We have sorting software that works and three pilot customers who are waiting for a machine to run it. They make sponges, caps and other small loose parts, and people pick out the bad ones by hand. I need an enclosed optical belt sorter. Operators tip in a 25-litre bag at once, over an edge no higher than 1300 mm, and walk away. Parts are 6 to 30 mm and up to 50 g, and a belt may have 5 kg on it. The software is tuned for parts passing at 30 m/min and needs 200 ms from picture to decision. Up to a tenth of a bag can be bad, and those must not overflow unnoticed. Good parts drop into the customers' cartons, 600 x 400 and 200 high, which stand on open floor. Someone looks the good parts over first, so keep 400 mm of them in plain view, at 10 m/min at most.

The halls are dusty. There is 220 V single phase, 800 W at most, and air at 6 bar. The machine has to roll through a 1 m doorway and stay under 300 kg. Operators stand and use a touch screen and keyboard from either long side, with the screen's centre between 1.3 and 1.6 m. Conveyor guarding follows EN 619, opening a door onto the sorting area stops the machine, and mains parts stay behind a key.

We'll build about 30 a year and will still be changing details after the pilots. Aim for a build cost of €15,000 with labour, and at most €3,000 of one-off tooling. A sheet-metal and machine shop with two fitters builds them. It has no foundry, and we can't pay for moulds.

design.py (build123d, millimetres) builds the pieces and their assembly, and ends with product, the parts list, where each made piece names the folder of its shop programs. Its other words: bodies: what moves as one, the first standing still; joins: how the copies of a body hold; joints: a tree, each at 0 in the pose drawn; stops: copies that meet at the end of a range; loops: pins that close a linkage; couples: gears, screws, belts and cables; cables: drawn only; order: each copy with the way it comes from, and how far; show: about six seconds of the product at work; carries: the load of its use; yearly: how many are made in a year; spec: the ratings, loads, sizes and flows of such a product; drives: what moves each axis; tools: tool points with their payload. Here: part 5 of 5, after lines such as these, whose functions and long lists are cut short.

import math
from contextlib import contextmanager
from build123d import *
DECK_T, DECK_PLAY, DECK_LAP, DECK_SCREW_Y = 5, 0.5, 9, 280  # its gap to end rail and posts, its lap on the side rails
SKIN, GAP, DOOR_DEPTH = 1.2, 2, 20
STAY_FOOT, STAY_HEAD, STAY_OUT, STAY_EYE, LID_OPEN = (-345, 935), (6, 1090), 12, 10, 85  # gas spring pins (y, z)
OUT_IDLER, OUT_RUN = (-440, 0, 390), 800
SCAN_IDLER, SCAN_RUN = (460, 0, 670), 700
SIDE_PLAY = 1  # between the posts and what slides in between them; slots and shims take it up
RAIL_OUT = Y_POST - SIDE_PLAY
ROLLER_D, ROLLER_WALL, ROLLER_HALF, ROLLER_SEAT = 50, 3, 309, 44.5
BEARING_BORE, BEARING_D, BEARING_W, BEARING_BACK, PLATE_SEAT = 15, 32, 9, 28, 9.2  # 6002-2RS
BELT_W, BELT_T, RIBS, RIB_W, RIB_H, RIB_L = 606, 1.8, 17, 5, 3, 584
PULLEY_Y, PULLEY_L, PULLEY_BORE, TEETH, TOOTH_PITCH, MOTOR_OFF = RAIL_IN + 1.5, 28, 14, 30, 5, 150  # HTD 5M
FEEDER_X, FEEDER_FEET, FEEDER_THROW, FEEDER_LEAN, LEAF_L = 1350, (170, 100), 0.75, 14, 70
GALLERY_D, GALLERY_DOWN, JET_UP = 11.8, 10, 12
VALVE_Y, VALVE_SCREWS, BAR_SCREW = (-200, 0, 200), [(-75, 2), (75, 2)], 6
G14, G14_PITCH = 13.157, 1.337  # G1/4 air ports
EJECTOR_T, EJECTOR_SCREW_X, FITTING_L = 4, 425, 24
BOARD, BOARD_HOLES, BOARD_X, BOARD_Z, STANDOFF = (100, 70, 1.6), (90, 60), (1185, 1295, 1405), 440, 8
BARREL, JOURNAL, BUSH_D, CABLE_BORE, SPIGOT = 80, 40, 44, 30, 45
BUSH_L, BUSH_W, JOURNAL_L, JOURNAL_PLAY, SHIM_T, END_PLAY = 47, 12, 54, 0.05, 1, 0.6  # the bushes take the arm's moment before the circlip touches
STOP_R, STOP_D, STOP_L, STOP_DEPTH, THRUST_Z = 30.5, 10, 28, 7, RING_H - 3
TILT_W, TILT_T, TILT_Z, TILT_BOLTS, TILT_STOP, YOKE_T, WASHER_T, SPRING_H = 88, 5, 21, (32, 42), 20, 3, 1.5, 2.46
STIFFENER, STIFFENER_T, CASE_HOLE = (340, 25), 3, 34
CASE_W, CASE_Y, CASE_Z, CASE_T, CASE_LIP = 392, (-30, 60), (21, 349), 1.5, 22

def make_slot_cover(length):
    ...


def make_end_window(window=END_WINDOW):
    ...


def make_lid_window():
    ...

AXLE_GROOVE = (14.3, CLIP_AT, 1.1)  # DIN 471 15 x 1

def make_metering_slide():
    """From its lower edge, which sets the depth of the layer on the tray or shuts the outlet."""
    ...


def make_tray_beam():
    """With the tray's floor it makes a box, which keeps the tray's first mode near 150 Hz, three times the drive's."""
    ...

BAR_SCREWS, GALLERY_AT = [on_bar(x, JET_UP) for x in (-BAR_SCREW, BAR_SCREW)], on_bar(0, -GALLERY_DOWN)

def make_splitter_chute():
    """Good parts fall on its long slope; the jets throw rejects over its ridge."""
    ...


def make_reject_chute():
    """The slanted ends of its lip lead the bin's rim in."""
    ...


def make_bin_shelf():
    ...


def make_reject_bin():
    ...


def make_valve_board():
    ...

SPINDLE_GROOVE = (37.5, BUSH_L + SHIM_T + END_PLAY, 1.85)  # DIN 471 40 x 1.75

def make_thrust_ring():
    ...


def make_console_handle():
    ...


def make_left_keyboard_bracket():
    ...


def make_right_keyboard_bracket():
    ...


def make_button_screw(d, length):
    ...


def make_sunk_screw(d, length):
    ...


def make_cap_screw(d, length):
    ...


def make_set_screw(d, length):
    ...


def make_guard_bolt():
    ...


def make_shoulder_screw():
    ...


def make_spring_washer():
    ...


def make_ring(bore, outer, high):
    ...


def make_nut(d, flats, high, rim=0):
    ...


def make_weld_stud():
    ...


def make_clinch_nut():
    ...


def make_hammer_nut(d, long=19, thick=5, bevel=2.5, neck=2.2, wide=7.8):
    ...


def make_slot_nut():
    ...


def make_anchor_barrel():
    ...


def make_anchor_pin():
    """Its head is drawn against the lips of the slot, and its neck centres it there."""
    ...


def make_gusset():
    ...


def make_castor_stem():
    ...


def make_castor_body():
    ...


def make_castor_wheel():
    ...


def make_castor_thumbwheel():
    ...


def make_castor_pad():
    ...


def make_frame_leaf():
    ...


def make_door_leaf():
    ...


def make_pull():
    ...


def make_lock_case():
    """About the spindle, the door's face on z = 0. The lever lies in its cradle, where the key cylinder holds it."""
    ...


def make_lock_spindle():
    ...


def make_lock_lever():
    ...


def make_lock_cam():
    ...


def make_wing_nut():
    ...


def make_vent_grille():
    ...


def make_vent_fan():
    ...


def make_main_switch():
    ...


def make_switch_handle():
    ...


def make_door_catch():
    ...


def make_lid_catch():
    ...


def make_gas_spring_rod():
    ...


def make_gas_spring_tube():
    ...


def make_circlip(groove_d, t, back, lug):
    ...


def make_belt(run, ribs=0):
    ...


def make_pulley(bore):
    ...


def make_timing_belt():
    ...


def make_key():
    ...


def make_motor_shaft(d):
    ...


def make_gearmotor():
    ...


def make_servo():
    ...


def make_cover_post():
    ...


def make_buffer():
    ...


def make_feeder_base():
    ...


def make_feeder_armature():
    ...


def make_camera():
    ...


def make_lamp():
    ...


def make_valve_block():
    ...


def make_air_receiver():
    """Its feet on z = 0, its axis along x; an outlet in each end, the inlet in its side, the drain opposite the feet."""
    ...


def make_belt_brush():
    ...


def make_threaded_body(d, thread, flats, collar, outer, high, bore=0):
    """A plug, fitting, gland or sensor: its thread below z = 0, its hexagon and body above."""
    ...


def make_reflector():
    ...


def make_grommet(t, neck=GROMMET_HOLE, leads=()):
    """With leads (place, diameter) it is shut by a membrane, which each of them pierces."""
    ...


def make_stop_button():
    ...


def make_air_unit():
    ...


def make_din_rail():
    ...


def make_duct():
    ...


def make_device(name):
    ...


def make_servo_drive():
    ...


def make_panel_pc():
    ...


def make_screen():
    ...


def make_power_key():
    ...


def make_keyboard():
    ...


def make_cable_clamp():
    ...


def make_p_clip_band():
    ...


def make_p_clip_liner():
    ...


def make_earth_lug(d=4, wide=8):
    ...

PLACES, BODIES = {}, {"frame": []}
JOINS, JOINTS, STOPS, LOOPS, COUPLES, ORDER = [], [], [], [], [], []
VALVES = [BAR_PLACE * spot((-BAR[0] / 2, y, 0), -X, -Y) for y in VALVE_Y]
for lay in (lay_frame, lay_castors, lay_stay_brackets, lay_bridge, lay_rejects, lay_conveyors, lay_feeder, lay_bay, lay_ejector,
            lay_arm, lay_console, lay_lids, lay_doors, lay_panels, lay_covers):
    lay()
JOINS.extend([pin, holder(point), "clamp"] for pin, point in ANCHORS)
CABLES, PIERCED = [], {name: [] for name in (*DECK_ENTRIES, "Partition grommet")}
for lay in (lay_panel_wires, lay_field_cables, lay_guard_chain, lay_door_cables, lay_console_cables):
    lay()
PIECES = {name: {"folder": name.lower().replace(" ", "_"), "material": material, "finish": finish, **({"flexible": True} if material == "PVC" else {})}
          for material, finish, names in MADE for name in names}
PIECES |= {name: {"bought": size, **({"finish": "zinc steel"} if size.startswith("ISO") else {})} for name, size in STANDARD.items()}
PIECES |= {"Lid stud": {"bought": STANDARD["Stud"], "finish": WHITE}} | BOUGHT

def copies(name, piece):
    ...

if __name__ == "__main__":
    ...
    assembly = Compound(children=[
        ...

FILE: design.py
        *copies("Splitter chute", make_splitter_chute()),  # Splitter chute
        *copies("Reject chute", make_reject_chute()),  # Reject chute
        *copies("Bin shelf", make_bin_shelf()),  # Bin shelf
        *copies("Reject bin", make_reject_bin()),  # Reject bin
        *copies("Metering slide", make_metering_slide()),  # Metering slide
        *copies("Tray beam", make_tray_beam()),  # Tray beam
        *copies("Left keyboard bracket", make_left_keyboard_bracket()),  # Left keyboard bracket
        *copies("Right keyboard bracket", make_right_keyboard_bracket()),  # Right keyboard bracket
        *copies("Console handle", make_console_handle()),  # Console handle
        *copies("Thrust ring", make_thrust_ring()),  # Thrust ring
        *copies("End window", make_end_window()),  # End window
        *copies("Lid window", make_lid_window()),  # Lid window
        *copies("Valve board", make_valve_board()),  # Valve board
        *copies("Slot cover 37", make_slot_cover(37)),  # Slot cover 37
        *copies("Slot cover 50", make_slot_cover(50)),  # Slot cover 50
        *copies("Slot cover 69", make_slot_cover(69)),  # Slot cover 69
        *copies("Slot cover 77", make_slot_cover(77)),  # Slot cover 77
        *copies("Slot cover 90", make_slot_cover(90)),  # Slot cover 90
        *copies("Slot cover 127", make_slot_cover(127)),  # Slot cover 127
        *copies("Slot cover 210", make_slot_cover(210)),  # Slot cover 210
        *copies("Slot cover 236", make_slot_cover(236)),  # Slot cover 236
        *copies("Slot cover 255", make_slot_cover(255)),  # Slot cover 255
        *copies("Slot cover 270", make_slot_cover(270)),  # Slot cover 270
        *copies("Slot cover 310", make_slot_cover(310)),  # Slot cover 310
        *copies("Slot cover 347", make_slot_cover(347)),  # Slot cover 347
        *copies("Slot cover 368", make_slot_cover(368)),  # Slot cover 368
        *copies("Slot cover 463", make_slot_cover(463)),  # Slot cover 463
        *copies("Slot cover 540", make_slot_cover(540)),  # Slot cover 540
        *copies("Slot cover 655", make_slot_cover(655)),  # Slot cover 655
        *copies("Slot cover 710", make_slot_cover(710)),  # Slot cover 710
        *copies("Slot cover 1390", make_slot_cover(1390)),  # Slot cover 1390
        *copies("Screw M3x8", make_button_screw(3, 8)),  # Screw M3x8
        *copies("Screw M5x6", make_button_screw(5, 6)),  # Screw M5x6
        *copies("Screw M5x10", make_button_screw(5, 10)),  # Screw M5x10
        *copies("Screw M5x20", make_button_screw(5, 20)),  # Screw M5x20
        *copies("Screw M5x25", make_button_screw(5, 25)),  # Screw M5x25
        *copies("Screw M6x10", make_button_screw(6, 10)),  # Screw M6x10
        *copies("Screw M6x12", make_button_screw(6, 12)),  # Screw M6x12
        *copies("Screw M6x16", make_button_screw(6, 16)),  # Screw M6x16
        *copies("Screw M6x20", make_button_screw(6, 20)),  # Screw M6x20
        *copies("Screw M6x30", make_button_screw(6, 30)),  # Screw M6x30
        *copies("Screw M8x20", make_button_screw(8, 20)),  # Screw M8x20
        *copies("Screw M8x25", make_button_screw(8, 25)),  # Screw M8x25
        *copies("Screw M5x35", make_cap_screw(5, 35)),  # Screw M5x35
        *copies("Hinge screw", make_sunk_screw(5, 16)),  # Hinge screw
        *copies("Foot screw", make_sunk_screw(8, 25)),  # Foot screw
        *copies("Tension screw", make_cap_screw(6, 70)),  # Tension screw
        *copies("Arm bolt", make_button_screw(8, 60)),  # Arm bolt
        *copies("Tilt bolt", make_cap_screw(8, 110)),  # Tilt bolt
        *copies("Tilt nut", make_nut(8, 13, 9.2)),  # Tilt nut
        *copies("Pulley set screw with thread lock", make_set_screw(5, 8)),  # Pulley set screw with thread lock
        *copies("Feeder screw with thread lock", make_button_screw(6, 12)),  # Feeder screw with thread lock
        *copies("Clinch nut", make_clinch_nut()),  # Clinch nut
        *copies("Stud", make_ring(0, 4, 12)),  # Stud
        *copies("Slide stud", make_ring(0, 5, 12)),  # Slide stud
        *copies("Board standoff", make_ring(3, 4.2, STANDOFF)),  # Board standoff
        *copies("Bearing inner ring", make_ring(BEARING_BORE, 20.4, BEARING_W)),  # Bearing inner ring
        *copies("Bearing outer ring", make_ring(20.6, BEARING_D, BEARING_W)),  # Bearing outer ring
        *copies("Lid stud", make_ring(0, 4, 12)),  # Lid stud
        *copies("Hammer nut M5", make_hammer_nut(5)),  # Hammer nut M5
        *copies("Hammer nut M6", make_hammer_nut(6)),  # Hammer nut M6
        *copies("Rail nut", make_hammer_nut(6, 16, 4.2, 1.8, 1.6)),  # Rail nut
        *copies("Slot nut", make_slot_nut()),  # Slot nut
        *copies("Anchor barrel", make_anchor_barrel()),  # Anchor barrel
        *copies("Anchor pin", make_anchor_pin()),  # Anchor pin
        *copies("Gusset", make_gusset()),  # Gusset
        *copies("Castor stem", make_castor_stem()),  # Castor stem
        *copies("Castor body", make_castor_body()),  # Castor body
        *copies("Castor wheel", make_castor_wheel()),  # Castor wheel
        *copies("Castor thumbwheel", make_castor_thumbwheel()),  # Castor thumbwheel
        *copies("Castor pad", make_castor_pad()),  # Castor pad
        *copies("Hinge frame leaf", make_frame_leaf()),  # Hinge frame leaf
        *copies("Hinge door leaf", make_door_leaf()),  # Hinge door leaf
        *copies("Pull", make_pull()),  # Pull
        *copies("Lock case", make_lock_case()),  # Lock case
        *copies("Lock spindle", make_lock_spindle()),  # Lock spindle
        *copies("Lock lever", make_lock_lever()),  # Lock lever
        *copies("Lock cam", make_lock_cam()),  # Lock cam
        *copies("Wing nut", make_wing_nut()),  # Wing nut
        *copies("Vent grille", make_vent_grille()),  # Vent grille
        *copies("Vent fan", make_vent_fan()),  # Vent fan
        *copies("Outlet grille", make_vent_grille()),  # Outlet grille
        *copies("Main switch", make_main_switch()),  # Main switch
        *copies("Main switch handle", make_switch_handle()),  # Main switch handle
        *copies("Door catch", make_door_catch()),  # Door catch
        *copies("Bay catch", make_door_catch()),  # Bay catch
        *copies("Lid catch", make_lid_catch()),  # Lid catch
        *copies("Gas spring rod", make_gas_spring_rod()),  # Gas spring rod
        *copies("Gas spring tube", make_gas_spring_tube()),  # Gas spring tube

        *copies("Axle circlip", make_circlip(AXLE_GROOVE[0], 1, 2.2, 3.6)),  # Axle circlip
        *copies("Spindle circlip", make_circlip(SPINDLE_GROOVE[0], 1.75, 4.4, 6)),  # Spindle circlip
        *copies("Discharge belt", make_belt(OUT_RUN, RIBS)),  # Discharge belt
        *copies("Inspection belt", make_belt(SCAN_RUN)),  # Inspection belt
        *copies("Timing belt", make_timing_belt()),  # Timing belt
        *copies("Pulley bore 14", make_pulley(PULLEY_BORE)),  # Pulley bore 14
        *copies("Pulley bore 15", make_pulley(15)),  # Pulley bore 15
        *copies("Key", make_key()),  # Key
        *copies("Gearmotor", make_gearmotor()),  # Gearmotor
        *copies("Gearmotor shaft", make_motor_shaft(15)),  # Gearmotor shaft
        *copies("Servo", make_servo()),  # Servo
        *copies("Servo shaft", make_motor_shaft(PULLEY_BORE)),  # Servo shaft
        *copies("Cover post", make_cover_post()),  # Cover post
        *copies("Rubber mount", make_buffer()),  # Rubber mount
        *copies("Feeder base", make_feeder_base()),  # Feeder base
        *copies("Feeder armature", make_feeder_armature()),  # Feeder armature
        *copies("Camera", make_camera()),  # Camera
        *copies("LED bar", make_lamp()),  # LED bar
        *copies("Valve block", make_valve_block()),  # Valve block
        *copies("Air receiver", make_air_receiver()),  # Air receiver
        *copies("Belt brush", make_belt_brush()),  # Belt brush
        *copies("Lamp shim", make_ring(6.1, 12, SIDE_PLAY)),  # Lamp shim
        *copies("Air fitting", make_threaded_body(G14, 8, 21, 12, 20, FITTING_L, 9)),  # Air fitting
        *copies("Light barrier", make_threaded_body(12, 10, 17, 4, 12, 30)),  # Light barrier
        *copies("Bin sensor", make_threaded_body(12, 10, 17, 4, 12, 30)),  # Bin sensor
        *copies("Reflector", make_reflector()),  # Reflector
        *copies("Sensor nut", make_nut(12, 17, 4)),  # Sensor nut
        *copies("Cable gland", make_threaded_body(20, 9, 24, 6, 22, 26, 8)),  # Cable gland
        *copies("Gland nut", make_nut(20, 26, 6)),  # Gland nut
        *copies("Left deck grommet", make_grommet(DECK_T, leads=PIERCED["Left deck grommet"])),  # Left deck grommet
        *copies("Right deck grommet", make_grommet(DECK_T, leads=PIERCED["Right deck grommet"])),  # Right deck grommet
        *copies("Partition grommet", make_grommet(SKIN, leads=PIERCED["Partition grommet"])),  # Partition grommet
        *copies("Panel grommet", make_grommet(SKIN)),  # Panel grommet
        *copies("Console grommet", make_grommet(CASE_T + STIFFENER_T, CASE_HOLE)),  # Console grommet
        *copies("Emergency stop", make_stop_button()),  # Emergency stop
        *copies("Stop button nut", make_ring(22, 29, 6)),  # Stop button nut
        *copies("Air service unit", make_air_unit()),  # Air service unit
        *copies("DIN rail", make_din_rail()),  # DIN rail
        *copies("Wiring duct", make_duct()),  # Wiring duct
        *copies("Power supply", make_device("Power supply")),  # Power supply
        *copies("Network switch", make_device("Network switch")),  # Network switch
        *copies("PLC", make_device("PLC")),  # PLC
        *copies("Safety relay", make_device("Safety relay")),  # Safety relay
        *copies("Contactor", make_device("Contactor")),  # Contactor
        *copies("Inverter", make_device("Inverter")),  # Inverter
        *copies("Feeder controller", make_device("Feeder controller")),  # Feeder controller
        *copies("Terminal row", make_device("Terminal row")),  # Terminal row
        *copies("Supply terminal", make_device("Supply terminal")),  # Supply terminal
        *copies("Breaker", make_device("Breaker")),  # Breaker
        *copies("Servo drive", make_servo_drive()),  # Servo drive
        *copies("Weld stud", make_weld_stud()),  # Weld stud
        *copies("Cable clamp", make_cable_clamp()),  # Cable clamp
        *copies("P-clip band", make_p_clip_band()),  # P-clip band
        *copies("P-clip liner", make_p_clip_liner()),  # P-clip liner
        *copies("Earth lug", make_earth_lug()),  # Earth lug
        *copies("Frame earth lug", make_earth_lug(5, 12)),  # Frame earth lug
        *copies("Flange nut", make_nut(4, 7, 4.6, 10)),  # Flange nut
        *copies("Friction screw", make_set_screw(8, 16)),  # Friction screw
        *copies("Guard bolt", make_guard_bolt()),  # Guard bolt
        *copies("Stop pin", make_ring(0, STOP_D, STOP_L)),  # Stop pin
        *copies("Swivel bush", make_ring(JOURNAL, BUSH_D + 0.04, BUSH_W)),  # Swivel bush
        *copies("Friction washer", make_ring(8.4, 24, WASHER_T)),  # Friction washer
        *copies("Spring washer", make_spring_washer()),  # Spring washer
        *copies("Shim ring", make_ring(JOURNAL, 50, SHIM_T)),  # Shim ring
        *copies("Tilt stop screw", make_shoulder_screw()),  # Tilt stop screw
        *copies("Panel PC", make_panel_pc()),  # Panel PC
        *copies("Screen", make_screen()),  # Screen
        *copies("Power key", make_power_key()),  # Power key
        *copies("Keyboard", make_keyboard()),  # Keyboard
    ])

product = {
    "name": "Enclosed optical belt sorting machine",
    "yearly": 30,
    "pieces": PIECES,
    "bodies": BODIES,
    "joins": JOINS,
    "joints": JOINTS,
    "stops": STOPS,
    "loops": LOOPS,
    "couples": COUPLES,
    "drives": [
        {"joint": "discharge motor", "by": ["Gearmotor-1", "Gearmotor shaft-1"], "rated": 6, "peak": 8, "speed": 384},  # 64 rpm, 10 m/min
        {"joint": "inspection motor", "by": ["Servo-1", "Servo shaft-1"], "rated": 3, "peak": 8, "speed": 1146},  # 191 rpm, 30 m/min; the speed that jets and ridge are set for
        {"joint": "feed tray", "by": ["Feeder base-1", "Feeder armature-1"], "rated": 120, "peak": 200, "speed": 235},  # 1.5 mm at 50 Hz
    ],
    "tools": [{"on": "Discharge belt-1", "at": [-80, 0, OUT_IDLER[2] + ROLLER_D / 2 + BELT_T], "payload_kg": 5}],
    # 220 V, 10 A: gland, shrouded supply terminal, main switch (there and back in one conduit, clipped to post and door), earth-leakage breaker;
    #   from there the 24 V supply (1.3 A) and two contactors in series. The bay opens only with the lock's key.
    # 220 V behind the contactors, by the terminal row: inverter (gearmotor, 0.5 A, 7 mm lead through the partition), servo drive
    #   (servo, 1.6 A and 5 A peak, 7 mm lead; its encoder, 6 mm lead), feeder controller (magnet, 0.4 A, 6 mm lead). No drive has a brake.
    # 24 V, 10 A, by fused terminals: PLC, network switch (cameras by PoE), safety relay, fan, panel PC (2 A, 6 mm lead in the arm),
    #   LED bars (1.7 A), three valve boards (1 A each; inputs from the PLC, one 6 mm lead to each valve block).
    # Inputs: the feed and bin-full light barriers and the pressure switch go to the PLC. All three stop buttons and the six catches of the
    #   process doors and lids go to the safety relay, which drops both contactors and the dump valve; the console resets it through the PLC.
    # Timing: the servo drive's encoder output (4 counts a mm and more) feeds the PLC's counter, which triggers both cameras every 40 mm of belt
    # The PC answers with channel and count, and the PLC fires the valve when the belt gets there.
    # Air, 5 bar: service unit, 8 mm tube, receiver, and a 12 mm tube to each end of the nozzle bar's gallery.
    "cables": CABLES,
    "order": ORDER,
    "show": [
        {"move": {"arm swivel": 50, "console swivel": -70, "console tilt": 6, "metering slide": 20}, "seconds": 1},
        {"light": True, "seconds": 0.3},
        *({"move": {"discharge motor": 90 * k, "inspection motor": 270 * k, "feed tray": FEEDER_THROW * (-1) ** k}, "seconds": 0.25, "steady": True} for k in range(1, 10)),
        {"move": {"lid 1": LID_OPEN, "lid 2": LID_OPEN, "side door": 110, "upper left door": 110, "upper right door": 110, "end door": 100}, "seconds": 1.2},
        {"move": {"reject bin": 280}, "seconds": 0.8},
        {"move": {name: 0 for name in ("lid 1", "lid 2", "side door", "upper left door", "upper right door", "end door", "reject bin", "feed tray",
                                       "metering slide", "arm swivel", "console swivel", "console tilt")}, "seconds": 1.2},
    ],
    "carries": [{"on": ["Discharge bed-1"], "newtons": 50}, {"on": ["Inspection bed-1"], "newtons": 50}, {"on": ["Keyboard-1"], "newtons": 40}],
    "spec": {
        "grams": 216000,
        "volts": 220, "watts": 800,
        "flows": [{"of": "air", "bar": 6, "in": [GALLERY_AT[0], math.copysign(RAIL_OUT + 20, y), GALLERY_AT[1]], "out": list((at * Pos(0, -GALLERY_DOWN, 2)).position), "bore": 6}
                  for y, at in zip(VALVE_Y, VALVES)],  # from the fittings through the gallery into each valve block, whose valves pass it on to the nozzles
    },
}
